Hello,

We supply inspection equipment to grid operators and want to add a patrol robot for outdoor substations. It will drive a fixed round between live equipment, photograph gauges and bushings, look for hot joints and report by radio, so that nobody has to walk the yard every day. We expect to sell 150 a year.

The paths are 1 m wide, and the robot has to turn round within them. Gates leave 600 mm when it drives straight through, and pipework crosses the paths at 1.1 m. It must pass over stones 75 mm high lying between its wheels, climb a 15° ramp and stay put there without power, and patrol at 1.2 m/s. Please aim for 70 kg, as two people will load it over a ramp. The supply is 48 V, like the rest of our range, and one charge must last 5 hours.

The sensors are settled: a 16-line lidar, 94 mm across and 71 mm high, a 30x zoom camera and a 640 x 512 thermal camera. The two cameras weigh 0.5 kg together. They must stay at least 700 mm above ground, see all round and from 25° below level to straight up, and return to the same view within 0.2°. Raindrops must not spoil the zoom picture.

Our dock charges without contact, at 85 kHz and 400 W. Its coil stands upright, with its centre 370 mm above ground, and the robot drives up to it nose first.

The robot lives outdoors all year in rain, dust and full sun; we want IP54. Anyone standing beside it must be able to stop all motion by hand. If it dies on a path, our customers' staff must be able to tow it away.

Regards

**Design reasoning**

**What the yard asks**

1. **Loads.** The groups add up to 4 x 3.6 (wheels) + 4 x 3.7 (legs) + 44 (chassis) + 2.3 (neck) + 3.1 (head) = 79 kg, an estimate above the 70 kg target. I size for 79 kg, or 775 N. A 15° ramp pulls back with 775 x sin 15° = 201 N. On uneven ground two diagonal wheels may carry everything, 388 N each.

**Turning round in a 1 m path**

2. **Every wheel steers and drives.** Car steering on the same 416 mm wheelbase, at 45° lock, needs a circle of at least 2 x (416 + 262) = 1,356 mm, over the outer rear cap alone. Four fixed wheels could skid round, but at a friction of 0.8 each needs 0.8 x 775 N / 4 x 208/291 x 0.125 m = 14 N m, half as much again as my drive gives continuously. With all four axles pointing at the middle, the robot turns within 857 mm, set by its front corners.

3. **The steering axis runs through the tyre's middle**, so the wheel's drive force has no lever about it. Twisting a loaded tyre on the spot takes about 0.8 x 388 N x 27 mm = 8.4 N m, with 27 mm assumed as the contact patch's mean radius. A 42 mm servo gearmotor and an 18 to 36 tooth pair give 6.5 x 2 x 0.95 = 12 N m. The 42CrMo4 spindle runs in two 7006 angular contact bearings. Travel is ±95°, which also allows crabbing, and a lug meets two bolt heads 2° beyond.

**A drive that stays out of the stones' way**

4. **Motor, reducer and wheel share one axis.** A motor above the wheel would need a belt or bevel gears down each leg. In line, the lowest part between the wheels is the leg's round end, 125 - 36 = 89 mm above ground. The 25:1 reducer reaches into the rim, and two 6004 bearings straddle the tyre's middle.
   - Torque: 0.42 x 25 x 0.9 = 9.4 N m a wheel; the ramp needs 201 x 0.125 / 4 = 6.3 N m. Where a bump leaves only two wheels carrying, each needs 12.6 N m for a moment, within the 1.2 x 25 x 0.9 = 27 N m peak.
   - Speed: 2,900 rpm / 25 on a 250 mm tyre gives 1.5 m/s.
   - Holding: each 0.8 N m spring-applied brake holds 20 N m at the wheel, 640 N in all, or 320 N on two wheels.

5. **Airless tyres, no springs.** Springs would add a moving joint to each steered leg. The price is a harder ride.

**Eleven kilos of battery, kept low**

6. **The pack hangs through the deck.** A 48 V, 20 Ah pack holds 960 Wh, or 192 W over five hours. Electronics, lamp and lifted brakes take about 103 W, leaving 89 W for motion and losses. Standing on the 8 mm deck, the pack would sit 83 mm higher. Below it the belly narrows to a keel, so the motor covers swing past with over 25 mm to spare.

7. **Servo drives sit in finned cases on the belly's sides**, which carry their heat outside while their sockets stand up through the deck.

**Seeing over the equipment, and under the pipes**

8. **Lidar below, cameras above.** On the head the lidar would turn with the cameras; on the nose the body would hide everything behind. It stands on the mast's foot, ahead of two posts. They hide about 25° each toward the rear. The tilt axis lies at 855 mm. The aerial, at the right rear, ends at 620 mm. With the head 30° down, the zoom's widest picture, taken as 38° high, reaches 49° below level. From the lens's pupil, at about 823 mm, its lower edge passes the aerial 170 mm ahead at 823 - 170 x tan 49° = 627 mm. An aerial up to 751 mm would stand in the picture; the short one may cost radio range.

9. **Pan and tilt use the same worm drive.** A direct motor would need power or a brake to hold a view. A single-start worm with a 3.6° lead angle holds by itself. A stepper, a 2:1 belt and 60 teeth give 0.2 x 2 x 60 x 0.35 = 8 N m. The head needs at most 3.1 kg x 9.81 x 0.1 m = 3 N m. Backlash of 0.04 mm at 30 mm radius is 0.08°. Pan turns endlessly on a slip ring; tilt runs from 30° down to 90° up, with pins 1° beyond.

10. **One wiper, for the zoom window.** Its blade sweeps radii of 67 to 127 mm from the shaft. The lens opening lies between 69 and 107 mm.

**Docking, stopping and rescue**

11. **The receiver coil sits on the nose**, centred at 369 mm, behind 3 mm of plastic. Its upper bolts run into aluminium stays, so a push from the dock goes into the deck.

12. **Two latching buttons in one circuit each cut all eleven motors**; computer and cameras stay on. The one at the tail is only 346 mm above ground, so the second sits on the front of the mast's drum, 680 mm up. For towing, 24 V at a capped socket lifts the brakes, and an eye hangs under the tail. On a ramp that would set 79 kg rolling, so the rescue lead in the box has a switch that lifts them only while it is held. Towing also needs straight wheels, and a robot may die while turning, so a fork lever comes with the lead. It slips over the end of a leg's arm from outside. Held 300 mm from the steering axis, it takes (8.4 + 12) / 0.3 = 68 N, if the gearmotor drags no harder than the 12 N m that it drives with; that drag is still to be measured. Lead and lever aren't in the model.

**Cables that turn with the legs**

13. Each wheel's cable rises in a free arch of 0.47 m and drops through the hollow spindle. Steering twists it by 95 / 0.47 = 202° a metre; the cable is good for 360°. It ends in a plug that mates as the leg is bolted on. Head power and network pass the slip ring, a blind-mate connector in the neck and the hollow tilt shaft.

**Making, at 150 a year**

- Top and lower shell: 3 mm ASA, vacuum formed and routed. They are too large to justify moulds at this volume, and need no bosses of their own.
- Rim (PA6-GF30), cap, tab, fascia, drum, head halves and receiver lid (ASA): injection moulded, because they need bosses, ribs or fitted curves; deep walls get 0.6° of draft or more. The hole for the drum's stop button is drilled.
- Deck, belly plates, mast foot, mast top and cheeks: aluminium, laser-cut, then drilled and tapped; the mast top's rebate and the cheeks' bearing seats are milled. The bridge and camera tray are also bent.
- Legs, steering housings, worm brackets, pan block and knuckle: 6061 milled from solid, with related bearing seats bored in one set-up.
- Spindles and shafts: turned steel. Steering gears: C45, hobbed.
- Hatch, its frame, bezels, shell blocks and aerial plate: sintered PA12, which gives their slopes, curves and pockets without tools.
- Bought: motors, reducers, brakes, encoders, bearings, seals, worm pairs, belts, slip ring, sensors, windows, battery, converters, drives and computer.

**Assembly and service**

1. Screw belly sides and ends together, add the deck, and push up the drive cases.
2. Bolt on the steering housings, push the finished legs in from below, then fit gears, nuts, motors and encoders.
3. Fit bridge, electronics, lower shell, fascia with receiver, and wheels.
4. Build the mast with lidar, pan drive and top shell, and set it on four pillars.
5. Set the head on the pan spindle; one screw holds it down and a key carries the torque.
6. Raise the battery on the keel from below, plug it in through the tail hatch, and close that.

With the robot on a stand the battery comes out the same way, leaving the mast in place. A leg comes off without disturbing its steering bearings.

**Check against the brief**

| Target | Verdict |
|---|---|
| Turn in a 1 m path | met, 857 mm |
| 600 mm gate, driving straight | met, 524 mm over the caps |
| Under 1.1 m | met, 998 mm at the worst tilt with the wiper raised |
| 75 mm stones | met, 89 mm |
| 15° ramp, drive and hold | met, 6.3 of 9.4 N m; 640 N against 201 N |
| 1.2 m/s | met, 1.5 m/s |
| 70 kg | missed, about 79 kg; question to the buyer: will that do if the robot drives itself up the loading ramp, at up to 15°, or must the chassis lose 9 kg? |
| 48 V | met |
| 5 hours | to be tested; 89 W is left for motion and losses |
| Lidar and 0.5 kg of cameras | met; the lidar has two blind sectors, and straight ahead the mast's foot cuts off its view about 8° below level |
| Cameras above 700 mm | met, 788 mm at their lowest edge, looking 30° down |
| View all round, 25° down to straight up | met, 30° down to 90° up, with the aerial's tip 7 mm below the picture; the short aerial's radio range is to be tested |
| Same view within 0.2° | to be tested; the worm takes 0.08° |
| Clear zoom picture in rain | to be tested; the blade covers the lens opening |
| Dock | position met, coil centre 1 mm low; parts rated for 400 W, transfer to be tested |
| IP54 | to be tested |
| Outdoors all year, full sun | not shown; the temperature that sun and electronics cause inside the closed shells has to be worked out against the limits of battery and computer. The battery's cells mustn't be charged below 0 °C, so winter docking needs a battery heater, which isn't in the model |
| Stop by hand | partly met; all eleven motors stop from the tail, 346 mm above ground, or from the front of the mast's drum, 680 mm up. The reach from standing on either side, and the hand's room under the turning head, have to be tried |
| Towing | to be tested: it works with the wheels straight; on a robot that died while turning, the fork lever straightens them with about 68 N a leg, of which the gearmotor's drag is still to be measured |
| 150 a year | processes chosen for it; not costed |

The thermal window has no wiper; the brief asks for one clear picture in rain, the zoom's. Still open: the worm drives have no slip clutch, so a hard knock on the head reaches their teeth. The push that they bear must be worked out before release; if a person can exceed it, the worm wheels need a clutch. The sponge strips over the windows may lift the head's brow by an estimated 0.15 mm, so that joint goes first in the rain test; if it leaks, the strips must be softer. The tow eye must not be used for lifting. Someone may still try, and an eye for 75 kg would fall short of the robot's 79 kg, so this one is rated for 300 kg in any direction of pull. It sits 93 mm behind the belly. A jerk of twice the robot's weight, spread over 150 mm of the deck's width, bends the deck there with 1,550 x 93 / (150 x 8² / 6) = 90 MPa. An upward pull bends it most at the cable slot, 114 mm from the eye, which leaves 106 mm of that width: 1,550 x 114 / (106 x 8² / 6) = 156 MPa; 6061-T6 yields at 240 MPa.

design.py (build123d, millimetres) builds the pieces and their assembly, and ends with product, the parts list, where each made piece names the folder of its shop programs. Its other words: bodies: what moves as one, the first standing still; joins: how the copies of a body hold; joints: a tree, each at 0 in the pose drawn; couples: gears, screws, belts and cables; rolls: how it runs on the floor; cables: drawn only; order: each copy with the way it comes from, and how far; show: about six seconds of the product at work; along: threaded on before the wire is fixed; yearly: how many are made in a year; spec: the ratings, loads, sizes and flows of such a product; drives: what moves each axis; tools: tool points with their payload. Part 1 of 6:

FILE: design.py
"""Substation inspection robot: four steered and driven wheels, a lidar and a pan-tilt camera head."""

import math
from functools import cache

from build123d import *

# The nose points to -y, and +x is the robot's left.

# ---- Screws: pitch, clearance hole, head diameter, countersunk head (ISO 4762, ISO 10642)
PITCH = {3: 0.5, 4: 0.7, 5: 0.8, 6: 1.0, 8: 1.25}
CLEAR = {3: 3.4, 4: 4.5, 5: 5.5, 6: 6.6, 8: 9}
HEAD = {3: 5.5, 4: 7, 5: 8.5, 6: 10, 8: 13}
SUNK = {3: 6.72, 4: 8.96, 5: 11.2, 6: 13.44}
KEY = {3: 2.5, 4: 3, 5: 4, 6: 5}
LEAD_IN = 0.5
DRAFT = 0.6  # of all mouldings
GLUE, RETAIN = 0.1, 0.04  # bond line; play of a seat that is set with retaining compound
PRESS, SMALL_PRESS, SLIDE = 0.012, 0.008, 0.02  # the grip of a k5 shaft or an N6 bore on its bearing, the same under 10 mm, and the play of a sliding seat
SLEEVE_D = 8  # of the metal sleeves that take a bolt's force where it passes plastic
DOWEL_D, DOWEL_L, DOWEL_SUNK, DOWEL_TIGHT = 4, 12, 8, 0.02  # ISO 8734: pressed into a hole that is reamed so much under size, sliding in the other piece
BREATHER = (6, 9, 5)  # hole, head and height of a push-in membrane vent

# ---- Ball bearings, all with C3 clearance, and lip seals: bore, outside, width
MOTOR_BEARING = (8, 16, 5)  # 688: tight on the shaft, sliding in its bore
WAVE_WASHER, WAVE_GAP = (15.8, 13, 0.2, 1), 0.7  # outside, inside, thickness and free height; fitted height
WHEEL_BEARING = (20, 42, 12)  # 6004
STEER_BEARING = (30, 55, 13)  # 7006 angular contact
PAN_BEARING = (25, 47, 12)  # 6005
TILT_BEARING = (25, 37, 7)  # 6805
WORM_BEARING = (8, 22, 7)  # F608, flanged
WORM_FLANGE = (25, 1.5)
WHEEL_SEAL, STEER_SEAL, NECK_SEAL = (25, 35, 7), (35, 52, 7), (55, 68, 8)  # DIN 3760
# DIN 471 by shaft: groove, thickness, lug height, back, plier hole, lug width, gap
CLIP = {8: (7.6, 0.8, 3.2, 1.5, 1.2, 2.4, 1.8), 20: (19, 1.2, 4, 2.6, 2, 4, 3.6), 25: (23.9, 1.2, 4.4, 3, 2, 4, 4.2)}
BORE_CLIP, BORE_GROOVE_W = (58, 2, 49), 2.15  # DIN 472 for a 55 bore: groove, thickness, inside; width of the groove

# ---- Running gear
WHEELBASE, TRACK, TYRE_D, TYRE_W = 416, 406, 250, 82
AXLE_Z = TYRE_D / 2
STEER_RANGE = 95
WHEEL_PHASE = 20

# ---- Wheel: z runs outboard along the axle from the tyre's middle
TREAD_BLOCKS, TREAD_ROW, TREAD_GROOVE, TREAD_DEPTH = 32, 15, 2.5, 4
RIM_R, RIM_HALF, RIM_WALL, RIM_BEAD, TYRE_GRIP = 88, 38, 4, 4, 0.4
RIM_SLEEVE, RIM_SPOKES, SPOKE_W, SPOKE_RIB, SPOKE_RUNG = 39.5, 8, 20, 2.2, 64
RIM_KEYS = (4, 10, 45)  # gaps in the bead: count, width, first angle
RIM_PILOT, RIM_PCD, RIM_BOLTS, RIM_BOSS = 20, 64, 6, 8
CAP_R, CAP_Z, CAP_FLAT_R, CAP_FLAT_Z, CAP_BOSS_R, CAP_TOP, CAP_WALL, CAP_PCD = 90, 42, 76, 54, 36, 59, 2.5, 54
TAB_W, TAB_R, TAB_SUNK, TAB_PROUD = 29, 53, 0.8, 1.2

# ---- Leg and wheel drive, on the same axis
LEG_IN, LEG_OUT, LEG_W = -76, -44, 72
ARM_Z, ARM_TOP, ARM_END, ARM_CORNER, ARM_ROOT = 256, 286, 19, 10, 10
LEG_MARKS, ARM_MARK = [(-24, 168), (24, 168)], (-3, 266)  # holes for the fixture that sets the steering zero
CABLE_BORE, CABLE_X, CABLE_END, GROOVE_W, GROOVE_Z = 14, -62, 154, 14, 262
WHEEL_CABLE, GROMMET_BORE, GROMMET_Z, GROMMET_L, DRAIN_D = 6.5, 18, 234, 8, 4
LEAD_POCKET = (24, 33, 21, 6)  # width, reach from the axle, depth, corner
LEG_SOCKET, LEG_NOSE, SPINDLE_PLUG = (20, 18), (11, 10), (26, 2, 20)  # reach and height of the socket; diameter and length of its nose; the plug's flange, its thickness, and the body's length
PLUG_PEG, NOSE_FLAT, NOSE_PLAY = (10.5, 3, 3), 1, 0.3  # radius, diameter and length of the peg that clocks the plug; the flat that keys a connector's nose, and its play
STATOR_D, STATOR_STACK, STATOR_SEAT, STATOR_ENDS, STATOR_BORE, ROTOR_BORE = 50, 14, -55, 4, 35, 26
BRAKE_PLATE_D, BRAKE_PLATE_T, BRAKE_PLATE_SUNK, BRAKE_FLANGE = 56, 7, 2, 3
BRAKE_D, BRAKE_L, BRAKE_PCD, BRAKE_LEADS, LEAD_HOLE, COUNTER_D, COUNTER_L = 48, 28, 40, 24.5, 4.5, 28, 10
BRAKE_Z = LEG_IN + BRAKE_PLATE_SUNK - BRAKE_PLATE_T
DISC_D, DISC_T, DISC_HUB, BRAKE_AIR = 33.5, 4, 9, 0.1  # the air is at each face of the disc while the brake is lifted
COUNTER_Z, COUNTER_DISC = BRAKE_Z - BRAKE_L - COUNTER_L / 2, (21, 5)
STATOR_SOCKET, STATOR_PLUG = ((-3, 10.5), (25.5, 30.5), (STATOR_SEAT - 10, STATOR_SEAT - GLUE)), ((2.5, 10.5), (26, 30), (STATOR_SEAT - 17.5, STATOR_SEAT - 10))
BRAKE_PLUG, COUNTER_PLUG = ((7, 13), (15, 20), (COUNTER_Z - 1, BRAKE_Z - BRAKE_L)), ((-4, 4), (17, 24), (COUNTER_Z - 4, COUNTER_Z + 1))
COVER_D, COVER_END, COVER_FLANGE, COVER_WALL, COVER_PCD = 56, -125, 9, 3, 64
COVER_SUNK, COVER_DISC = 3.2, (46, 1.5)  # depth of the screws' seats; the raised disc on the end
REDUCER_L, REDUCER_PILOT, REDUCER_PILOT_L, REDUCER_PCD, REDUCER_RATIO = 32, 48, 6, 62, 25
MOTOR_TIP, MOTOR_TAIL, MOTOR_FLAT = -33, -117, 3
HUB_Z = LEG_OUT + REDUCER_L
HUB_D, HUB_FLANGE, HUB_END, HUB_SPIGOT = 54, 8, 25, 4
WHEEL_SEAT = HUB_Z + HUB_SPIGOT
AXLE_TIP, AXLE_TIP_D, AXLE_FLATS, AXLE_FLANGE_D, AXLE_FLANGE_T = -26, 18, 14, 76, 7  # the flange backs the rim's web out to its sleeve
ACCESS_D, ACCESS_ANGLE = 7.5, 45 - WHEEL_PHASE  # the reducer's four screws go in through holes in that flange

# ---- Deck and steering: x runs outboard from the steering axis, z from the floor
DECK_Z, DECK_T, DECK_X, DECK_NOSE, DECK_TAIL, DECK_NOSE_R, DECK_TAIL_R = 300, 8, 240, -360, 328, 32, 52
DECK_SEAL = (6.4, 6)  # free width and height of the sponge strip between deck and skirt
DECK_TOP = DECK_Z + DECK_T
SPINDLE_BORE, SPINDLE_PILOT, SPINDLE_FLANGE_D, SPINDLE_FLANGE_T, SPINDLE_PCD = 14, 28, 58, 7, 46
SPINDLE_FOOT, SPINDLE_BOLT_SUNK, LEG_DOWEL = ARM_TOP - 3, 7, (0, SPINDLE_PCD / 2)  # the bolts go up through the arm, and are reached with the wheel off
SEAT_D, ENCODER_SEAT = 25, 20  # under every gear and every axis encoder
STEER_MODULE, GEAR_TEETH, PINION_TEETH, GEAR_HUB, GEAR_W = 1.5, 36, 18, 6, 12
BACKLASH = 0.12
PINION_W, PINION_HUB_D, PINION_HUB, PINION_SET = 13, 22, 8, 4
PINION_KEY, PINION_KEYWAY = 3, 1.4  # DIN 6885
STEER_CENTRES = STEER_MODULE * (GEAR_TEETH + PINION_TEETH) / 2
STEER_PAIR_TOP = DECK_TOP + 2 * STEER_BEARING[2]
GEAR_Z = STEER_PAIR_TOP + GEAR_HUB
NUT_Z, NUT_D, NUT_T = GEAR_Z + GEAR_W, 38, 7  # KM5, M25 x 1.5
KEY_W, KEY_L, KEY_DEPTH, HUB_KEYWAY, KEY_Z = 6, 14, 3.5, 2.8, 342  # DIN 6885
HOUSING_R, HOUSING_TOP, HOUSING_SPIGOT, HOUSING_FLANGE = 31, 339, 58, 12
HOUSING_BOLTS = [(14, 40), (14, -40), (-56, 40), (-56, -40)]  # the outer two heads are the steering stops
PLATE_Z, PLATE_T = 362, 5
PLATE_SCREWS = [(-STEER_CENTRES + a, b) for a in (-15, 9) for b in (-29, 29)]
PLATE_DOWELS = [((near[0] + far[0]) / 2, near[1]) for near, far in zip(PLATE_SCREWS, PLATE_SCREWS[2:])]
SERVO_D, SERVO_L, SERVO_PILOT, SERVO_PCD, SERVO_SHAFT = 42, 92, 25, 35, 10
ENCODER_D, ENCODER_T, ENCODER_EARS = 38, 10, 28
ENCODER_COLLAR, TETHER_T = 5, 0.5
STOP_T, STOP_LUG, STOP_W, STOP_H, STOP_SCREWS = 4, (-48, -34), 8, 12.5, [(-61, -18), (-61, 18)]

# ---- Belly box
BELLY_Y, BELLY_END_T, BELLY_X, BELLY_Z, BELLY_SIDE_T = 207, 6, 78, 222, 8
KEEL_X, KEEL_Z, FLOOR_T, BELLY_LAP = 44, 146, 3, 2
BELLY_KNEE = [(60, 197), (KEEL_X + BELLY_LAP, 187)]
BELLY_L = 2 * (BELLY_Y - BELLY_END_T)
SIDE_MID, KEEL_MID = BELLY_X - BELLY_SIDE_T / 2, KEEL_X - BELLY_SIDE_T / 2
SIDE_SCREW_Z, KEEL_SCREW_Z, BELLY_SCREW_Y = (244, 286), (159, 200), (-150, 0, 150)
EARTH_POINTS = [(a * 191, 238) for a in (-1, 1)]
GASKET_T, GASKET_GAP = 3, 2  # the foam is squeezed by a third
CASE_Y, CASE_Z, CASE_BASE, FIN_X, FIN_T, FIN_PITCH, FINS, FIN_CUT = 74, 204, 18, 122, 4, 20, 7, 22
CASE_TOP, CASE_FLANGE, FIN_ROOT, CASE_GASKET_W = DECK_Z - GASKET_GAP, 8, 6.5, 9
CASE_ROOM, CASE_ROOM_Z, CASE_MOUTH = (124, 64, 14), 259, 96
CASE_SCREWS = [(a * 68, z) for a in (-1, 1) for z in (232, 280)]
DRIVE, DRIVE_SCREWS = (114, 54, 11), [(-50, 0), (50, 0)]
DRIVE_SOCKETS, DRIVE_X, DRIVE_PITCH, DRIVE_PLAY = (122, 20, 19), 91, 15, 2  # the strip of eight sockets that stands up through the deck
DRIVE_TOP = DECK_Z + 1 + DRIVE_SOCKETS[2]
BATTERY, BATTERY_PLAY, BATTERY_LEAD_IN = (130, 330, 165), 2, 3  # the play is at each side
BATTERY_Z = BELLY_Z + FLOOR_T
KEEL_CABLE = (0, 186)
TOW_EYE = (0, 300)

# ---- Units on the deck and in the keel: width, length, height, x, y
COMPUTER, SWITCH_BOX, RADIO = (110, 170, 55, 168, 0), (100, 90, 28, -172, 88), (70, 70, 26, -95, 250)
CONTACTOR, FUSE_BOX, CHARGER = (36, 50, 44, 50, 222), (56, 50, 30, 100, 222), (120, 80, 36, 0, -250)
MAIN_FUSE, CONVERTER_FUSE, CHARGER_FUSE = ((21, -3), (21, 3.5)), ((2, -3), (12, -3)), ((6, 3.5), (13, 3.5))  # the stud before and behind each fuse
CONVERTERS = [(60, 110, 32, 0, -75), (60, 110, 32, 0, 75)]  # 24 V and 12 V, each limits its own output current
INERTIAL, COUPLER = (40, 40, 22, 0, -70), (80, 30, 22, 0, 100)
HUB_PORTS = {"supply": 40, "computer": 25, "radio": 9, "lidar": -7, "zoom": -23, "thermal": -39}
COUPLER_WAYS = {"lidar": -27, "zoom": -9, "thermal": 9, "bus": 27}
EAR, EAR_T = 12, 2
BOARD_T, BOARD_POST, BOARD_EDGE = 1.6, 10, 4
CONTROL_BOARD, CONTROL_AT = (90, 110), (-168, -60)
HEAD_BOARD = (76, 62)
CONTROL_PLUGS = {"supply": (24, 49), "stop": (8, 49), "contactor": (-8, 49), "right drive": (40, 35), "left drive": (40, 13), "computer": (40, -4), "inertial": (40, -18), "mast": (40, -35),
                 "right obstacle": (10, -49), "left obstacle": (26, -49), "battery": (-24, 49), "charger": (-6, -49), "rescue": (-40, 30)}
AXIS_PLUGS = {"bus in": (-17, 26), "encoder": (1, 26), "bus out": (19, 26), "stepper": (21, -26), "blower": (9.5, -26), "wiper": (-4.5, -26), "lamp": (-19, -26), "cameras": (-33, 0), "stop": (33, 0)}

# ---- Shells
SHELL, SEAM_GAP, SEAM_STRIP = 3, 0.6, (2, 16)
HULL_Z, HULL_X, HULL_NOSE, HULL_TAIL, HULL_NOSE_R, HULL_TAIL_R, HULL_LEAN = 310, 241, -356, 329, 24, 56, 6
ROOF_Y, ROOF_Z, ROOF_R, ROOF_CROWN, ROOF_EDGE = 230, 520, 2400, 6000, 24
SEAM_Z, SEAM_END, BROW_Y, BROW_Z = 465, -302, -329, 437
HOOD_NOSE, HOOD_NOSE_R, TONGUE_Y, TONGUE_ROOT, TONGUE_TIP = -362, 42, -351, 106, 87
SKIRT_Z, SKIRT_X, SKIRT_NOSE, SKIRT_TAIL, SKIRT_NOSE_R, SKIRT_TAIL_R, SKIRT_LEAN, LEDGE_R = 293, 248, -368, 336, 40, 60, 1.5, 6
CREASE = [(-400, 310), (-345, 313), (-270, 327), (-183, 349), (-66, 370), (60, 381), (200, 386), (380, 388)]
CHEEK_Y, CHEEK_NOSE, CHEEK_Z, LIP_Z = -296, -345, 352, 317
SCUPPER, SCUPPER_AT = (6, 7, 2), (234, -347, 311)  # the drain at the foot of each cheek: width, height and corner; its inner end
PLINTH_Z, PLINTH_X, PLINTH_NOSE, PLINTH_TAIL, PLINTH_LEAN, PLINTH_EDGE, PLINTH_BLEND = 521, 81, -245, 200, 16, 6, 8
SHELL_BLOCK, SHELL_BLOCKS = (26, 20), [(a * 232, b * 140) for a in (-1, 1) for b in (-1, 1)]
BUTTON_Z, BUTTON_D, STOP_BUTTON_X, MAIN_SWITCH_X, RESCUE_X = 346, 22, 30, -30, -90
BUTTON_STEM, STOP_BLOCK, SWITCH_BLOCK = 14, (38, 20, 47), (44, 44, 62)  # contact blocks: width, height, depth behind the panel
HATCH_AT, HATCH, HATCH_RIM, HATCH_T, HATCH_SEAL_W = (120, 382), (102, 108, 8), 17, 4, 7  # the service opening in the tail: middle, and width, height and corner
HATCH_SCREW_IN, HATCH_FRAME_T, LEDGE_PLAY = 5.5, 13, 0.4
AERIAL_AT, AERIAL_D, AERIAL_FOOT, AERIAL_TOP = (-136, 250), 17, 539, 620  # it ends below the zoom camera's picture
AERIAL_STUD, AERIAL_PITCH, AERIAL_STUD_L, AERIAL_FLAT = 25.4 * 5 / 8, 25.4 / 24, 24, 6  # N bulkhead, 5/8-24 UNEF, with a flat
AERIAL_PLATE_D, AERIAL_GRIP, AERIAL_HOLE = 64, 9, 16.5
FASCIA_X, FASCIA_Y, FASCIA_TOP, FASCIA_LEAN, FASCIA_SIDE_LEAN, FASCIA_BROW, FASCIA_CORNER = 229, -348, 437, 14.5, 5, 38, 30
FASCIA_Z, FASCIA_BACK, FASCIA_RIM, FASCIA_FEET_Y = 318, -306, (384, 405, 435), -326
FASCIA_KNEE_Y = CHEEK_Y - 1  # the rim leans back to the seam strip's end, so that both shells lap it all the way round
FASCIA_SEAL_Y, FLOOR_SEAL, SIDE_SEAL = FASCIA_BACK - 7, (14, 14, 474), (10, 14, 62)  # sponge strips: thickness, width, length
FLOOR_SEAL_ENDS = (10, 14, 488)  # notched, to fill the room under the ledge
FASCIA_FEET = [(x, FASCIA_FEET_Y) for x in (-170, 0, 170)]
SLOT_X, SLOT_Y, SLOT_Z, SLOT_W, SLOT_H = 198, -345, 357, 17, 60
RECEIVER_W, RECEIVER_H, RECEIVER_Z, RECEIVER_Y, RECEIVER_BASE, RECEIVER_LID = 156, 118, 369, -356, 22, 31
RECEIVER_NOTCH, RECEIVER_RELIEF, RECEIVER_FOOT = (24, 23), 13.5, 8
RECEIVER_BOLTS = [(a * 68, z) for a in (-1, 1) for z in (-45, 45)]
RECEIVER_BOSS, STAY_T, STAY_FOOT, STAY_SCREWS = 10, 10, (-300, -240), (-290, -250)
LID_SCREWS = [(a * 62, z) for a in (-1, 1) for z in (-24, 24)]

# ---- Mast
PAD_T, PAD_GAP = 10, 7  # the foam is squeezed by 30 %
BRIDGE_T, BRIDGE_X, BRIDGE_FOOT, BRIDGE_NOSE, BRIDGE_TAIL, BRIDGE_BEND = 3, 80, 106, -176, 150, 3
BRIDGE_TOP = BATTERY_Z + BATTERY[2] + PAD_GAP + BRIDGE_T
BRIDGE_GATE = (68, 40)  # half length and height of the opening in each leg, beside the drive's sockets
BRIDGE_SCREWS = [(a * 96, y) for a in (-1, 1) for y in (-150, -82, 82, 130)]
BRIDGE_DOWELS = [(BRIDGE_SCREWS[0][0], 106), (BRIDGE_SCREWS[-1][0], -116)]  # they keep mast and inertial unit in line with the chassis
BRIDGE_SLOT = (2, DOWEL_D + 0.2)  # travel and width of the second dowel's slot, which points at the first
PILLAR_D, PILLAR_SPIGOT, PILLARS = 20, 12, [(a * 46, y) for a in (-1, 1) for y in (-160, 132)]
GASKET_W, ROOF_HOLE = 8, 18
ROOF_FRAME, ROOF_SCREW_R, SHELL_PLAY = (17, 5), 64, 1.5  # width and thickness of the frame that backs the shell; the shell grows in the sun within the play of its holes
FOOT_Z, FOOT_T, FOOT_INSET = PLINTH_Z + GASKET_GAP, 6, 4
FOOT_TOP = FOOT_Z + FOOT_T
LIDAR_Y, LIDAR_D, LIDAR_H, LIDAR_BAND, LIDAR_PCD = -28, 94, 71, (13, 50), 64
POST_W, POST_D, POST_X, POST_Y, POST_KNEE, POST_BORE, POST_SCREWS = 44, 36, 54, 77, 8, 12, (-13, 13)
MAST_Z, MAST_T, MAST_SUNK = 601, 15, 6
MAST_TOP = MAST_Z + MAST_T
DRUM_X, DRUM_NOSE_Y, DRUM_TOP, DRUM_ROOF_R, DRUM_CROWN_Y, DRUM_EDGE, DRUM_WALL = 76, -60, 746, 800, 50, 14, 3
DRUM_TAIL = POST_Y + POST_D / 2
DRUM_PILOT, DRUM_PLAY = 2.5, 0.05  # the drum stands in a rebate of the mast top, which centres its seal on the pan axis
DRUM_Z = MAST_TOP - DRUM_PILOT
DRUM_CORNER = DRUM_EDGE + 2.5
DRUM_STUD, DRUM_SCREWS = 100, [(a * 64, y) for a in (-1, 1) for y in (-60, 36)]
DRUM_STOP_AT = (-133.3, 680)  # y and height of the upper stop button's seat
PAN_BOARD_Y = -87

# ---- Worm drive of pan and tilt: z along the wheel's axis from its middle, the worm along x
WORM_MODULE, WHEEL_TEETH, WORM_PITCH_D, WORM_L, WHEEL_W, WHEEL_HUB_D, WHEEL_HUB = 1, 60, 16, 24, 10, 40, 8
WORM_LEAD = math.pi * WORM_MODULE
WORM_ANGLE = math.degrees(math.atan(WORM_MODULE / WORM_PITCH_D))
WORM_Y = -(WORM_MODULE * WHEEL_TEETH / math.cos(math.radians(WORM_ANGLE)) + WORM_PITCH_D) / 2
WORM_BACKLASH = 0.04  # all of it comes off the worm: 0.08 degrees at the camera
WORM_HUB, WORM_PIN = (13, 8), (3, 12)  # diameter and length of the hub and of its cross pin
WORM_PIN_Z = (WORM_L + WORM_HUB[1]) / 2
BRACKET_X, BRACKET_WALL, BRACKET_BACK, BRACKET_FRONT, BRACKET_EYE, BRACKET_TOP, BRACKET_FOOT = 30, 8, -80, -28, 13.5, 14, -84
BRACKET_TOP_SCREWS = [(-26, -64), (26, -64), (0, -76)]
BRACKET_FOOT_SCREWS = [(-26, -38), (-26, -70), (22, -76)]
STEPPER_Y, STEPPER_Z, STEPPER_W, STEPPER_L, STEPPER_PILOT, STEPPER_HOLES = -50, -47.1, 42, 40, 22, 31  # NEMA 17
BELT_SET = 1.5  # the stepper slides so far each way to tension the belt
WORM_SEAT = BRACKET_X + WORM_FLANGE[1]
PULLEY_X, PULLEY_L, BELT_W, BELT_PITCH, PULLEY_TEETH = -34, 16, 6, 2, (20, 40)

# ---- Pan axis
PAN_Y, NECK_D, NECK_Z, NECK_PIN_Z, NECK_BORE = 32, 55, 728, 758, 18
SEAL_SLEEVE, DRUM_COLLAR = (50, 20), (62, 2)  # bore and length of the seal's hard track; diameter and height of the upstand round the neck
SLINGER_D, SLINGER_T, SLINGER_GAP = 68, 1.5, 1
SLINGER_Z = DRUM_TOP + DRUM_COLLAR[1] + SLINGER_GAP
PAN_WHEEL_Z = MAST_TOP - BRACKET_FOOT
BLOCK_X, BLOCK_Y, BLOCK_ARCH, BLOCK_CEILING, BLOCK_TOP = 45, 27, 34, 656, 686
BLOCK_SCREWS = [(a * 39.5, b * 16) for a in (-1, 1) for b in (-1, 1)]
BLOCK_DOWELS = [(x, 0) for x, _ in BLOCK_SCREWS[::2]]
KEEPERS = [(-28, 0), (28, 0)]  # two flanged heads hold the upper bearing down
PAN_SPINDLE_Z = BLOCK_CEILING - ENCODER_T - ENCODER_COLLAR
PAN_SPINDLE_TOP, SHAFT_FLAT, NECK_PIN_SUNK, NECK_KEY_Z = 775, 11.5, 8.3, 736
NECK_KEYWAY_R, NECK_KEYWAY_TOP = SEAT_D / 2 - KEY_DEPTH + KEY_W, NECK_KEY_Z + KEY_L / 2 + 0.5
NECK_SOCKET, NECK_PLUG_L = (12, 10), 24  # diameter and length of the connector's nose; length of its other half
NECK_FLANGE, NECK_LUG = (21, 3), (4, 1.3, 5)  # the plug's flange; width, height and length of the lugs that clock both halves in line with the key
SLIP_RING_D, SLIP_RING_H, SLIP_RING_EARS, SLIP_ROTOR_D, SLIP_ROTOR_IN, SLIP_STUB = 22, 23, 17, 15, 10, (10, 12)

# ---- Head: the origin lies over the neck; the tilt axis runs through HEAD_MID, the centre of the round back
TILT_Z, TILT_DOWN, TILT_UP = 855, 30, 90
STOP_PIN, STOP_PIN_R, TILT_OVERRUN = (5, 16), 25, 1  # a pin in the worm wheel's hub meets one of two in the cheek, so many degrees past the range
STOP_PIN_ANGLE = 90 + (TILT_UP - TILT_DOWN) / 2
STOP_PIN_SPREAD = (TILT_UP + TILT_DOWN) / 2 + TILT_OVERRUN + math.degrees(math.asin(STOP_PIN[0] / STOP_PIN_R))
HEAD_X, HEAD_DOME_R, HEAD_MID, HEAD_R, HEAD_EDGE, HEAD_WALL = 176, 225, -40, 90, 12, 3
FACE_Y, FACE_H, FACE_CORNER, BROW_ANGLE = -145, 42, 18, 52
WINDOW_X, WINDOW_W, WINDOW_H, WINDOW_CORNER, PANE_SEAT, PANE_T, BEZEL_T = 88, 96, 100, 17, 86, 3, 10
PANE_D, PANE_BED = 83, 1  # the elastic adhesive round and under a pane takes up the 0.2 mm by which the bezel grows in the sun
LAMP_Z, LAMP_Y, LAMP_WELL, LAMP_HUMP, LAMP_D, LAMP_L = 56, -118, 57, 36, 44, 22
LAMP_CUP, LAMP_BACK = 8, 26  # depth of the reflector, and diameter of the heat sink behind it
THROAT_X, THROAT_ANGLE, THROAT_CORNER = 29.5, 53, 27
THROAT_Y = -63
HEAD_SCREWS = [(a * x, y) for a in (-1, 1) for x, y in ((152.5, -125), (168.5, -62), (164, 10))]
FACE_SCREWS, FACE_POST = [(a * 20, -103) for a in (-1, 1)], 40  # two more, in the throat's roof; their posts meet so far above the seam
COLLAR = (16, 11.5, 4)  # outside, inside and length of the split collar round the wiper's shaft
FACE_RING = (19, 6)  # pushed over the collar and shut in by the wiper's hub, it locks both halves together in the middle of the face
HEAD_POST_D, HEAD_SCREW_GRIP, MIC_AT, MIC_Z, MIC_D, MIC_WINDOW = 11, 5, (89, -125), -57, 9.7, (18, 12, 2)
BLISTER_AT, BLISTER_R, HEAD_BREATHERS = (-73, -66, -31), 60, [(-58, -75, -90), (-72, -67, -94)]
SEAM_TONGUE, SEAM_GROOVE, SEAM_CORD = (0.9, 1.5), (1.5, 2.9), 2  # the upper half's tongue squeezes a sponge cord in the lower half's groove by 30 %
WINDOW_SEAL, WINDOW_SEAL_GAP = (7, 2), 1.3  # width and thickness of the strip that carries the seal over each bezel, and its room
THROAT_RIB = (HEAD_WALL + SEAM_TONGUE[0]) / 2 + 0.1
DESICCANT = (44, 22, 12, 90, -73)
TILT_SHAFT_D, KNUCKLE_R, KNUCKLE_X, KNUCKLE_BACK, KNUCKLE_PCD, KNUCKLE_SUNK = 28, 20, 23.5, 22, 36, 8
NECK_TOP, NECK_PILOT_D, NECK_PILOT_H, SHAFT_HOLE = TILT_Z - KNUCKLE_R, 24, 3, 13
TILT_KEY = 15.5  # from the shaft's middle
CHEEK_SUNK = 4.2  # the heads of the bracket's screws
CHEEK_X, CHEEK_T, CHEEK_H, CHEEK_FRONT, CHEEK_BACK, CHEEK_SCREWS, FAN_Y = 33, 8, 60, -84, 36, (-76, -24), -52  # from the tilt axis
TILT_WHEEL_X = CHEEK_X + CHEEK_T + BRACKET_TOP
TRAY_T, TRAY_X, TRAY_FRONT, TRAY_BACK, TRAY_NOTCH = 4, 134, -130, 34, (-110, -56)
TRAY_TOP = -CHEEK_H / 2
TRAY_SCREWS = [(-124, -104), (124, -104), (-124, -44), (124, -64)]
CAMERA_SCREWS = [(-WINDOW_X, -116), (-WINDOW_X, -62), (WINDOW_X - 14, -100), (WINDOW_X + 14, -100)]
HEAD_BOARD_AT, ZOOM_BACK, THERMAL_BACK = (-95, 0), -45, -90
WIPER_MOTOR_D, WIPER_MOTOR_L, WIPER_MOTOR_SCREWS, WIPER_SHAFT, WIPER_TAB = 25, 48, 8.5, 4, -133
WIPER_HOLE, LIP_PRESS, BLADE_PRESS = 7, 0.7, 0.2  # rubber lips are drawn so far into what they press on
WIPER_KNEE, WIPER_TIP, WIPER_BLADE, WIPER_W, WIPER_T, WIPER_GAP, WIPER_SWEEP = (-46, -37), -108, (-122, -56), 13, 7, 7, 60
WIPER_HUB_R, WIPER_HUB_FOOT, WIPER_HEAD = 10, 12, (28, 16, 4)  # the head: length, width, and how far it reaches toward the glass
CHANNEL_W, CHANNEL_DEPTH, KEEPER_HOLE = 10, 4, 4.5  # the blade rocks and lifts in a channel of the arm
BLADE_X, BLADE_W, BLADE_SPINE, BLADE_PIN, BLADE_ROCK = sum(WIPER_BLADE) / 2, 9, (-5, -3), 2.5, 2
LEAF_W, LEAF_T, LEAF_ROOT, LEAF_KNEE, LEAF_BEND_R, LEAF_EYE_R, LEAF_CURL = 7, 0.3, -42, -58, 1.5, 1.3, 270
LEAF_ANGLE, LEAF_FREE = 3, 7  # bent so much further than it sits: 0.3 N/mm x 3.8 mm = 1.15 N, or 17 N a metre of blade
LEAF_SCREWS = [(LEAF_ROOT - x, WIPER_KNEE[1]) for x in (4, 11)]
WIPER_STOP_R, WIPER_STOP_HUB, WIPER_STOP_Z, WIPER_STOP_T, WIPER_OVERRUN, WIPER_FLAT = 11, 5, 5, 6, 2, 1.5


# ======================================================================== Helpers
ON = (Align.CENTER, Align.CENTER, Align.MIN)
UNDER = (Align.CENTER, Align.CENTER, Align.MAX)


def sin(a):
    return math.sin(math.radians(a))


def cos(a):
    return math.cos(math.radians(a))


def tan(a):
    return math.tan(math.radians(a))


def circle_of(pcd, count, start=0):
    return [(pcd / 2 * cos(start + k * 360 / count), pcd / 2 * sin(start + k * 360 / count)) for k in range(count)]


def corners_of(size, edge=BOARD_EDGE):
    return [(a * (size[0] / 2 - edge), b * (size[1] / 2 - edge)) for a in (-1, 1) for b in (-1, 1)]


def moved_by(points, x, y):
    return [(x + u, y + v) for u, v in points]


def seats(axis, level, points):
    """Places on the face that looks along axis ("+Z", "-X", ...) at level; points are the other two coordinates, in x, y, z order."""
    k = "XYZ".index(axis[1])
    normal = [float(axis[0] + "1") * (i == k) for i in range(3)]
    return [Location(Plane((*p[:k], level, *p[k:]), z_dir=normal)) for p in points]


HOLES = []  # the hole table of what has been built: kind, place, diameter, depth


def recess(places, d, depth):
    with Locations(*places):
        Cylinder(d / 2, depth, align=UNDER, mode=Mode.SUBTRACT)


def drill(places, d, depth, kind="plain"):
    HOLES.extend((kind, place, d, depth) for place in places)
    recess(places, d, depth)


def tap(places, d, depth, through=False):
    drill(places, d, depth, "tap through" if through else "tap")
    if not through:
        recess(places, d - PITCH[d], depth + 3 * PITCH[d])


def countersink(places, d, depth):
    HOLES.extend(("countersink", place, d, depth) for place in places)
    recess(places, CLEAR[d], depth)
    with Locations(*places):
        Cone(CLEAR[d] / 2, SUNK[d] / 2, (SUNK[d] - CLEAR[d]) / 2, align=UNDER, mode=Mode.SUBTRACT)


def counterbore(places, d, depth, sunk):
    drill(places, CLEAR[d], depth)
    drill(places, HEAD[d] + 1, sunk, "counterbore")


def boss(places, d, length, hole=0, mode=Mode.ADD):
    """A moulded post that ends at each place, d across there, and widens toward its root; it is cored out behind an insert's seat."""
    with BuildPart() as post:
        Cone(d / 2 + length * tan(DRAFT), d / 2, length, align=UNDER)
        if hole:
            seat = 2 * hole - 1.5
            spin([(0, 0), (hole / 2, 0), (hole / 2, -seat), (hole / 2 - (length - seat) * tan(DRAFT), -length), (0, -length)], Mode.SUBTRACT)
    with Locations(*places):
        add(post.part, mode=mode)


def lead_in(places, d):
    HOLES.extend(("lead-in", place, d, LEAD_IN) for place in places)
    with Locations(*places):
        Cone(d / 2, d / 2 + LEAD_IN, LEAD_IN, align=UNDER, mode=Mode.SUBTRACT)


def block(x, y, z, mode=Mode.ADD):
    """A box between two values on each axis."""
    with Locations((sum(x) / 2, sum(y) / 2, sum(z) / 2)):
        Box(abs(x[1] - x[0]), abs(y[1] - y[0]), abs(z[1] - z[0]), mode=mode)


def outline(corners, plane=Plane.XY):
    """A sketch through corners (u, v) or (u, v, radius)."""
    with BuildSketch(plane) as sketch:
        with BuildLine():
            Polyline(*[c[:2] for c in corners], close=True)
        make_face()
        for c in corners:
            if len(c) > 2:
                fillet(sketch.vertices().sort_by_distance((*c[:2], 0))[0], c[2])
    return sketch.sketch


def spin(corners, mode=Mode.ADD):
    """Revolves corners (r, z) about the z axis."""
    revolve(outline(corners, Plane.XZ), Axis.Z, mode=mode)


def stepped(*steps):
    """One side of a turned piece as (r, z), from steps (diameter, from z, to z)."""
    return [(d / 2, z) for d, *ends in steps for z in ends]


def turned(outside, inside=None, edge=LEAD_IN):
    """Revolves the steps outside, less the steps inside, both listed from below; every square outer corner gets a lead-in."""
    outer = stepped(*outside)
    inner = stepped(*inside)[::-1] if inside else [(0, outer[-1][1]), (0, outer[0][1])]
    loop, corners = outer + inner, []
    for a, b, c in zip(loop[-1:] + loop, loop, loop[1:] + loop[:1]):
        u, v = Vector(*b) - Vector(*a), Vector(*c) - Vector(*b)
        size = min(edge, u.length / 2.5, v.length / 2.5) if min(u.length, v.length) > 0.9 else 0
        if b[0] and size and u.cross(v).Z > 0:
            corners += [tuple(Vector(*b) - u.normalized() * size)[:2], tuple(Vector(*b) + v.normalized() * size)[:2]]
        else:
            corners.append(b)
    spin(corners)


def teeth(module, count, backlash):
    """The outline of an involute gear, 20 degrees, with a tooth on +x."""
    pitch = module * count / 2
    base, root, tip = pitch * cos(20), pitch - 1.25 * module, pitch + module
    involute = lambda r: math.degrees(math.tan(a := math.acos(min(base / r, 1))) - a)
    half = lambda r: 90 / count - math.degrees(backlash / 2 / pitch) + involute(pitch) - involute(r)
    foot = max(base, root)
    with BuildSketch() as sketch:
        with BuildLine():
            for k in range(count):
                at = lambda r, side, turn=k: (r * cos(turn * 360 / count + side * half(r)), r * sin(turn * 360 / count + side * half(r)))
                for side in (-1, 1):
                    ThreePointArc(at(foot, side), at((foot + tip) / 2, side), at(tip, side))
                    if foot > root:
                        Line(at(root, side), at(foot, side))
                ThreePointArc(at(tip, -1), at(tip, 0), at(tip, 1))
                ThreePointArc(at(root, 1), at(root, 0, k + 0.5), at(root, -1, k + 1))
        make_face()
    return sketch.sketch


# ======================================================================== Wheel
CAP_SCREWS = circle_of(CAP_PCD, 3, 60)
WHEEL_BOLTS = circle_of(RIM_PCD, RIM_BOLTS, ACCESS_ANGLE + 90 / RIM_BOLTS)  # clear of the access holes and of the cap's bosses


def make_tyre():
    r, w = TYRE_D / 2, TYRE_W / 2
    bead = RIM_R - RIM_HALF * tan(DRAFT) - TYRE_GRIP
    side = [(RIM_R + RIM_BEAD - TYRE_GRIP, 2.2), (RIM_R - TYRE_GRIP, 2.2), (bead, RIM_HALF), (bead + 2, w - 1), (r - 20, w), (r - 4, w - 3, 9), (r - 0.4, TREAD_ROW + TREAD_GROOVE / 2),
            (r - TREAD_DEPTH, TREAD_ROW + TREAD_GROOVE / 2), (r - TREAD_DEPTH, TREAD_ROW - TREAD_GROOVE / 2), (r, TREAD_ROW - TREAD_GROOVE / 2), (r, TREAD_GROOVE / 2), (r - TREAD_DEPTH, TREAD_GROOVE / 2)]
    with BuildPart() as tyre:
        spin(side + [(c[0], -c[1], *c[2:]) for c in side[::-1]])
        for way, start in ((1, 0), (-1, 180 / TREAD_BLOCKS)):
            with PolarLocations(0, TREAD_BLOCKS, start):
                with Locations(Pos(r, 0, way * TREAD_ROW / 2) * Rot(18, 0, 0)):
                    Box(2 * TREAD_DEPTH - 1, TREAD_GROOVE, TREAD_ROW, mode=Mode.SUBTRACT)
                with Locations((r - 1, 0, way * (w - 5))):
                    Box(13, 6, 14, mode=Mode.SUBTRACT)
        with PolarLocations(RIM_R + 3.1, RIM_KEYS[0], RIM_KEYS[2]):  # lugs that lie in the gaps of the rim's bead
            Box(6, RIM_KEYS[1], 5)
    return tyre.part


def rim_blank():
    """The rim before its pockets and holes: a barrel that falls away both ways from the bead."""
    end = RIM_R - RIM_HALF * tan(DRAFT)
    with BuildPart() as blank:
        spin([(0, -RIM_HALF), (end, -RIM_HALF), (RIM_R, -2), (RIM_R + RIM_BEAD, -1.5), (RIM_R + RIM_BEAD, 1.5), (RIM_R, 2), (end, RIM_HALF), (0, RIM_HALF)])
    return blank.part


def make_rim():
    gap, inner, outer = SPOKE_W - 2 * SPOKE_RIB, RIM_SLEEVE + 2.6, RIM_R - RIM_WALL + 0.5
    with BuildPart() as rim:
        add(rim_blank())
        with PolarLocations(RIM_R + 3, RIM_KEYS[0], RIM_KEYS[2]):
            Box(6, RIM_KEYS[1], 5, mode=Mode.SUBTRACT)
        with BuildSketch(Plane.XY.offset(-RIM_HALF)) as pockets:
            Circle(outer)
            Circle(inner, mode=Mode.SUBTRACT)
            with PolarLocations(0, RIM_SPOKES):
                with Locations((SPOKE_RUNG, -(gap + SPOKE_RIB) / 2), (SPOKE_RUNG, (gap + SPOKE_RIB) / 2)):
                    Rectangle(56, SPOKE_RIB, mode=Mode.SUBTRACT)
                with Locations((SPOKE_RUNG, 0)):
                    Rectangle(SPOKE_RIB, gap + 1, mode=Mode.SUBTRACT)
            fillet(pockets.vertices(), 2)
            Circle(RIM_SLEEVE)
        extrude(amount=2 * RIM_HALF - RIM_WALL, dir=(0, 0, 1), taper=DRAFT, mode=Mode.SUBTRACT)
        drill(seats("+Z", RIM_HALF, [(0, 0)]), RIM_PILOT + 0.2, RIM_WALL)
        drill(seats("+Z", RIM_HALF, WHEEL_BOLTS), SLEEVE_D + 0.1, RIM_WALL)
        with Locations(*seats("+Z", RIM_HALF, CAP_SCREWS)):  # bosses for the cap's inserts
            Cone(4.2, 4, RIM_BOSS, align=ON)
        drill(seats("+Z", RIM_HALF + RIM_BOSS, CAP_SCREWS), 4, RIM_BOSS - 0.5)
    return rim.part


def cap_dome(lift):
    """All that lies under the cap's outer face, moved out by lift."""
    with BuildPart() as dome:
        spin([(0, CAP_Z), (CAP_R + lift, CAP_Z), (CAP_R - 0.3 + lift, CAP_Z + 3.5 + 0.55 * lift), (CAP_FLAT_R + 0.3 * lift, CAP_FLAT_Z + lift, 5 + lift),
              (CAP_BOSS_R + 0.7 * lift, CAP_FLAT_Z + 1.5 + lift), (CAP_BOSS_R - 1.5 + 0.7 * lift, CAP_TOP + lift), (0, CAP_TOP + lift)])
    return dome.part


def tab_patch(play, count=1):
    """The outline of count tabs, as prisms along the axle."""
    with BuildPart() as patch:
        with BuildSketch(Plane.XY.offset(CAP_Z - 1)):
            with PolarLocations(TAB_R + 30, count):
                RectangleRounded(60 + 2 * play, TAB_W + 2 * play, 5 + play)
            Circle(CAP_R - 1.5 + play, mode=Mode.INTERSECT)
        extrude(amount=CAP_TOP - CAP_Z + 3)
    return patch.part


def make_cap():
    seat, foot = RIM_HALF + RIM_BOSS, 2
    with BuildPart() as cap:
        add(cap_dome(0))
        add(tab_patch(0.3, 3) - cap_dome(-TAB_SUNK), mode=Mode.SUBTRACT)
        add(cap_dome(-CAP_WALL), mode=Mode.SUBTRACT)
        with Locations(*seats("+Z", seat, CAP_SCREWS)):
            Cone(4.6, 4.8, CAP_TOP - 1 - seat, align=ON)
        with Locations(*seats("+Z", seat + foot, CAP_SCREWS)):
            Cone(2.95, 3.1, CAP_TOP - seat - foot, align=ON, mode=Mode.SUBTRACT)
        drill(seats("+Z", seat + foot, CAP_SCREWS), CLEAR[3], foot)
    return cap.part


def make_tab():
    with BuildPart() as tab:
        add(cap_dome(TAB_PROUD))
        add(cap_dome(GLUE - TAB_SUNK), mode=Mode.SUBTRACT)
        add(tab_patch(0), mode=Mode.INTERSECT)
    return tab.part


# ======================================================================== Leg and wheel drive
def make_leg():
    axle, half = [(0, AXLE_Z)], LEG_W / 2
    with BuildPart() as leg:
        extrude(outline([(LEG_IN, AXLE_Z), (LEG_OUT, AXLE_Z), (LEG_OUT, ARM_Z, ARM_ROOT), (ARM_END, ARM_Z), (ARM_END, ARM_TOP), (LEG_IN, ARM_TOP)], Plane.XZ), half, both=True)
        fillet(leg.edges().filter_by(Axis.Z).group_by(Axis.X)[-1], ARM_CORNER)
        with Locations(*seats("+X", LEG_IN, axle)):
            Cylinder(half, LEG_OUT - LEG_IN, align=ON)
        drill(seats("-X", LEG_IN, axle), REDUCER_PILOT, LEG_OUT - LEG_IN)
        drill(seats("-X", LEG_IN, axle), STATOR_D + 0.05, STATOR_SEAT - LEG_IN)
        drill(seats("-X", LEG_IN, axle), BRAKE_PLATE_D, BRAKE_PLATE_SUNK)
        lead_in(seats("-X", LEG_IN, axle), BRAKE_PLATE_D)
        lead_in(seats("+X", LEG_OUT, axle), REDUCER_PILOT)
        with BuildSketch(Plane.YZ.offset(LEG_IN)):  # for the stator's plug
            with Locations((0, AXLE_Z + LEAD_POCKET[1] - 10)):
                RectangleRounded(LEAD_POCKET[0], 20, LEAD_POCKET[3])
        extrude(amount=LEAD_POCKET[2], mode=Mode.SUBTRACT)
        tap(seats("-X", LEG_IN, moved_by(circle_of(COVER_PCD, 3, 270), 0, AXLE_Z)), 3, 8)
        tap(seats("-X", LEG_IN, LEG_MARKS), 5, 8)
        tap(seats("+X", LEG_OUT, moved_by(circle_of(REDUCER_PCD, 4, 45), 0, AXLE_Z)), 4, 12)
        tap(seats("-Y", -half, [ARM_MARK]), 5, 6)
        tap(seats("+Y", half, [ARM_MARK]), 5, 6)
        drill(seats("+Z", ARM_TOP, [(0, 0)]), SPINDLE_PILOT, ARM_TOP - SPINDLE_FOOT + SPINDLE_PLUG[1] + 0.5)
        with BuildSketch(Plane.XY.offset(GROOVE_Z)):
            with Locations((CABLE_X / 2, 0)):
                SlotCenterToCenter(-CABLE_X, GROOVE_W)
        extrude(amount=ARM_TOP - GROOVE_Z, mode=Mode.SUBTRACT)
        drill(seats("+Z", ARM_TOP, [(CABLE_X, 0)]), GROMMET_BORE, ARM_TOP - GROMMET_Z, "counterbore")
        drill(seats("+X", LEG_OUT, [(0, GROMMET_Z + GROMMET_L + 1)]), DRAIN_D, LEG_OUT - CABLE_X - CABLE_BORE / 2)  # drains the groove above the grommet
        drill(seats("+Z", ARM_TOP, [(CABLE_X, 0)]), CABLE_BORE, ARM_TOP - CABLE_END)
        with Locations((CABLE_X, 0, CABLE_END)):
            Cone(0, CABLE_BORE / 2, 0.3 * CABLE_BORE, align=UNDER, mode=Mode.SUBTRACT)
        counterbore(seats("-Z", ARM_Z, spindle_bolts()), 5, ARM_TOP - ARM_Z, SPINDLE_BOLT_SUNK)
        drill(seats("+Z", ARM_TOP, [LEG_DOWEL]), DOWEL_D - DOWEL_TIGHT, DOWEL_SUNK)
        tap(seats("+Z", ARM_TOP, STOP_SCREWS), 4, 9)
    return leg.part


def spindle_bolts():
    return [(SPINDLE_PCD / 2 * cos(a), SPINDLE_PCD / 2 * sin(a)) for a in (60, 120, 240, 300)]


def make_brake_cover():
    flange, face, end, (disc, proud) = LEG_IN - COVER_FLANGE, LEG_IN - BRAKE_FLANGE, COVER_END + COVER_WALL + 1, COVER_DISC
    with BuildPart() as cover:
        spin([(0, COVER_END), (disc / 2, COVER_END, 0.8), (disc / 2, COVER_END + proud), (COVER_D / 2, COVER_END + proud + 0.5, 3), (COVER_D / 2, flange), (LEG_W / 2, flange, 1), (LEG_W / 2, face),
              (BRAKE_PLATE_D / 2 + 0.05, face), (BRAKE_PLATE_D / 2 + 0.05, BRAKE_Z - 0.3), (COVER_D / 2 - 1.5, BRAKE_Z - 0.3), (COVER_D / 2 - COVER_WALL, flange), (COVER_D / 2 - COVER_WALL, end), (0, end)])
        drill(seats("-Z", flange, circle_of(COVER_PCD, 3, 270)), CLEAR[3], face - flange)
        drill(seats("-Z", flange, circle_of(COVER_PCD, 3, 270)), 6.1, COVER_SUNK, "counterbore")
    return cover.part

def make_brake_plate():
    """The motor's end shield: the brake's disc rubs on its outer face, and the cover's three screws pass through its flange and clamp it to the leg."""
    top, spigot, face = BRAKE_Z + BRAKE_PLATE_T, BRAKE_PLATE_D - SLIDE, LEG_IN - BRAKE_FLANGE
    floor = top - MOTOR_BEARING[2] - WAVE_GAP
    with BuildPart() as plate:
        turned([(spigot, BRAKE_Z, face), (LEG_W, face, LEG_IN), (spigot, LEG_IN, top)], [(12, BRAKE_Z, floor), (MOTOR_BEARING[1] + SLIDE / 2, floor, top)], 0.3)
        drill(seats("+Z", LEG_IN, circle_of(COVER_PCD, 3, 270)), CLEAR[3], BRAKE_FLANGE)
        tap(seats("+Z", top, circle_of(BRAKE_PCD, 3, 270)), 3, BRAKE_PLATE_T, through=True)
        drill(seats("+Z", top, [(0, BRAKE_LEADS)]), LEAD_HOLE, BRAKE_PLATE_T)  # for the leads of brake and encoder
    return plate.part


def make_motor_shaft():
    d, rear, front, seat = MOTOR_BEARING[0], BRAKE_Z + BRAKE_PLATE_T, LEG_OUT - REDUCER_PILOT_L, STATOR_SEAT - STATOR_STACK
    with BuildPart() as shaft:
        turned([(d - RETAIN, MOTOR_TAIL, BRAKE_Z + 1), (d + SMALL_PRESS, BRAKE_Z + 1, rear), (10.5, rear, seat), (ROTOR_BORE - RETAIN, seat, STATOR_SEAT), (29, STATOR_SEAT, STATOR_SEAT + 2),
                (10.5, STATOR_SEAT + 2, front), (d + SMALL_PRESS, front, LEG_OUT), (d - RETAIN, LEG_OUT, MOTOR_TIP)])
        for ends in ((MOTOR_TAIL, BRAKE_Z + 1), (LEG_OUT, MOTOR_TIP)):  # flats for brake, encoder and sun
            block((MOTOR_FLAT - RETAIN / 2, d), (-d, d), ends, Mode.SUBTRACT)
    return shaft.part


def make_wheel_housing():
    shoulder = WHEEL_SEAT + 2 * WHEEL_BEARING[2]
    with BuildPart() as housing:
        turned([(LEG_W, HUB_Z, HUB_Z + HUB_FLANGE), (HUB_D, HUB_Z + HUB_FLANGE, HUB_END)], [(WHEEL_BEARING[1] - PRESS, HUB_Z, shoulder), (WHEEL_SEAL[1], shoulder, HUB_END)], 0.4)
        drill(seats("-Z", HUB_Z, circle_of(REDUCER_PCD, 4, 45)), CLEAR[4], HUB_FLANGE)
    return housing.part


def clip_groove(d, z, way):
    """A DIN 471 groove whose flank next to the held piece lies at z; way points from that flank into the groove."""
    groove, thick = CLIP[d][:2]
    spin([(groove / 2, z), (d, z), (d, z + way * (thick + 0.1)), (groove / 2, z + way * (thick + 0.1))], Mode.SUBTRACT)


def make_wheel_shaft():
    shoulder, web = WHEEL_SEAT + 2 * WHEEL_BEARING[2], RIM_HALF - RIM_WALL
    with BuildPart() as shaft:
        turned([(AXLE_TIP_D - RETAIN, AXLE_TIP, HUB_Z), (WHEEL_BEARING[0] + PRESS, HUB_Z, shoulder), (WHEEL_SEAL[0], shoulder, web - AXLE_FLANGE_T), (AXLE_FLANGE_D, web - AXLE_FLANGE_T, web), (RIM_PILOT, web, RIM_HALF)])
        clip_groove(WHEEL_BEARING[0], WHEEL_SEAT, -1)
        for side in (-1, 1):
            block((side * (AXLE_FLATS - RETAIN) / 2, side * AXLE_TIP_D), (-AXLE_TIP_D, AXLE_TIP_D), (AXLE_TIP, HUB_Z), Mode.SUBTRACT)
        drill(seats("+Z", web, circle_of(REDUCER_PCD, 4, ACCESS_ANGLE)), ACCESS_D, AXLE_FLANGE_T)
        tap(seats("+Z", web, WHEEL_BOLTS), 5, AXLE_FLANGE_T, through=True)
    return shaft.part


# ======================================================================== Steering
def key_seat(z):
    """The pocket for a parallel key in the +x side of a gear's seat."""
    with BuildPart() as pocket:
        with BuildSketch(Plane.YZ.offset(SEAT_D / 2 - KEY_DEPTH)):
            with Locations((0, z)):
                SlotOverall(KEY_L, KEY_W, rotation=90)
        extrude(amount=KEY_DEPTH)
    return pocket.part


def make_steering_spindle():
    flange, step, nut = ARM_TOP + SPINDLE_FLANGE_T, STEER_PAIR_TOP - 0.5, NUT_Z + NUT_T + 1.5
    top = PLATE_Z + PLATE_T + ENCODER_T + ENCODER_COLLAR
    with BuildPart() as spindle:
        turned([(SPINDLE_PILOT - 0.03, SPINDLE_FOOT, ARM_TOP), (SPINDLE_FLANGE_D, ARM_TOP, flange), (STEER_SEAL[0], flange, DECK_TOP), (STEER_BEARING[0], DECK_TOP, step),
                (SEAT_D, step, nut), (ENCODER_SEAT - SLIDE, nut, top)], [(SPINDLE_BORE, SPINDLE_FOOT, top)], 0.8)
        tap(seats("-Z", ARM_TOP, spindle_bolts()), 5, SPINDLE_FLANGE_T, through=True)
        drill(seats("-Z", ARM_TOP, [LEG_DOWEL]), DOWEL_D + SLIDE, SPINDLE_FLANGE_T)
        drill(seats("-Z", SPINDLE_FOOT, [(PLUG_PEG[0], 0)]), PLUG_PEG[1], PLUG_PEG[2] + 1)
        add(key_seat(KEY_Z), mode=Mode.SUBTRACT)
    return spindle.part


def make_steering_housing():
    flange, clip = DECK_TOP + HOUSING_FLANGE, STEER_PAIR_TOP
    back, side = HOUSING_BOLTS[2]
    wall_end, wall = PLATE_SCREWS[1][0] - 6, PLATE_SCREWS[1][1]
    with BuildPart() as housing:
        extrude(outline([(back - 9, -side - 8, 8), (HOUSING_R + 1, -side - 8, 16), (HOUSING_R + 1, side + 8, 16), (back - 9, side + 8, 8)], Plane.XY.offset(DECK_TOP)), HOUSING_FLANGE)
        extrude(outline([(wall_end, -wall - 6, 6), (HOUSING_R, -wall - 6, 30), (HOUSING_R, wall + 6, 30), (wall_end, wall + 6, 6), (wall_end, wall - 6, 5), (-HOUSING_R - 3, wall - 6, 8),
                         (-HOUSING_R - 3, 6 - wall, 8), (wall_end, 6 - wall, 5)], Plane.XY.offset(flange)), HOUSING_TOP - flange)
        with Locations((0, 0, DECK_Z)):
            Cylinder(HOUSING_SPIGOT / 2, DECK_T, align=ON)
        with BuildSketch(Plane.XY.offset(HOUSING_TOP)):  # two walls carry the motor plate
            for near, far in zip(PLATE_SCREWS, PLATE_SCREWS[2:]):
                SlotCenterPoint(((near[0] + far[0]) / 2, near[1]), far, 11)
        extrude(amount=PLATE_Z - HOUSING_TOP)
        drill(seats("+Z", HOUSING_TOP, [(0, 0)]), STEER_SEAL[1], HOUSING_TOP - DECK_Z)
        drill(seats("+Z", HOUSING_TOP, [(0, 0)]), STEER_BEARING[1], HOUSING_TOP - DECK_TOP)  # J7, between shoulder and circlip
        drill(seats("+Z", clip + BORE_GROOVE_W, [(0, 0)]), BORE_CLIP[0], BORE_GROOVE_W)
        lead_in(seats("+Z", HOUSING_TOP, [(0, 0)]), STEER_BEARING[1])
        lead_in(seats("-Z", DECK_Z, [(0, 0)]), STEER_SEAL[1])
        tap(seats("+Z", flange, HOUSING_BOLTS), 6, HOUSING_FLANGE, through=True)
        tap(seats("+Z", PLATE_Z, PLATE_SCREWS), 4, 9)
        drill(seats("+Z", PLATE_Z, PLATE_DOWELS), DOWEL_D - DOWEL_TIGHT, DOWEL_SUNK)
    return housing.part
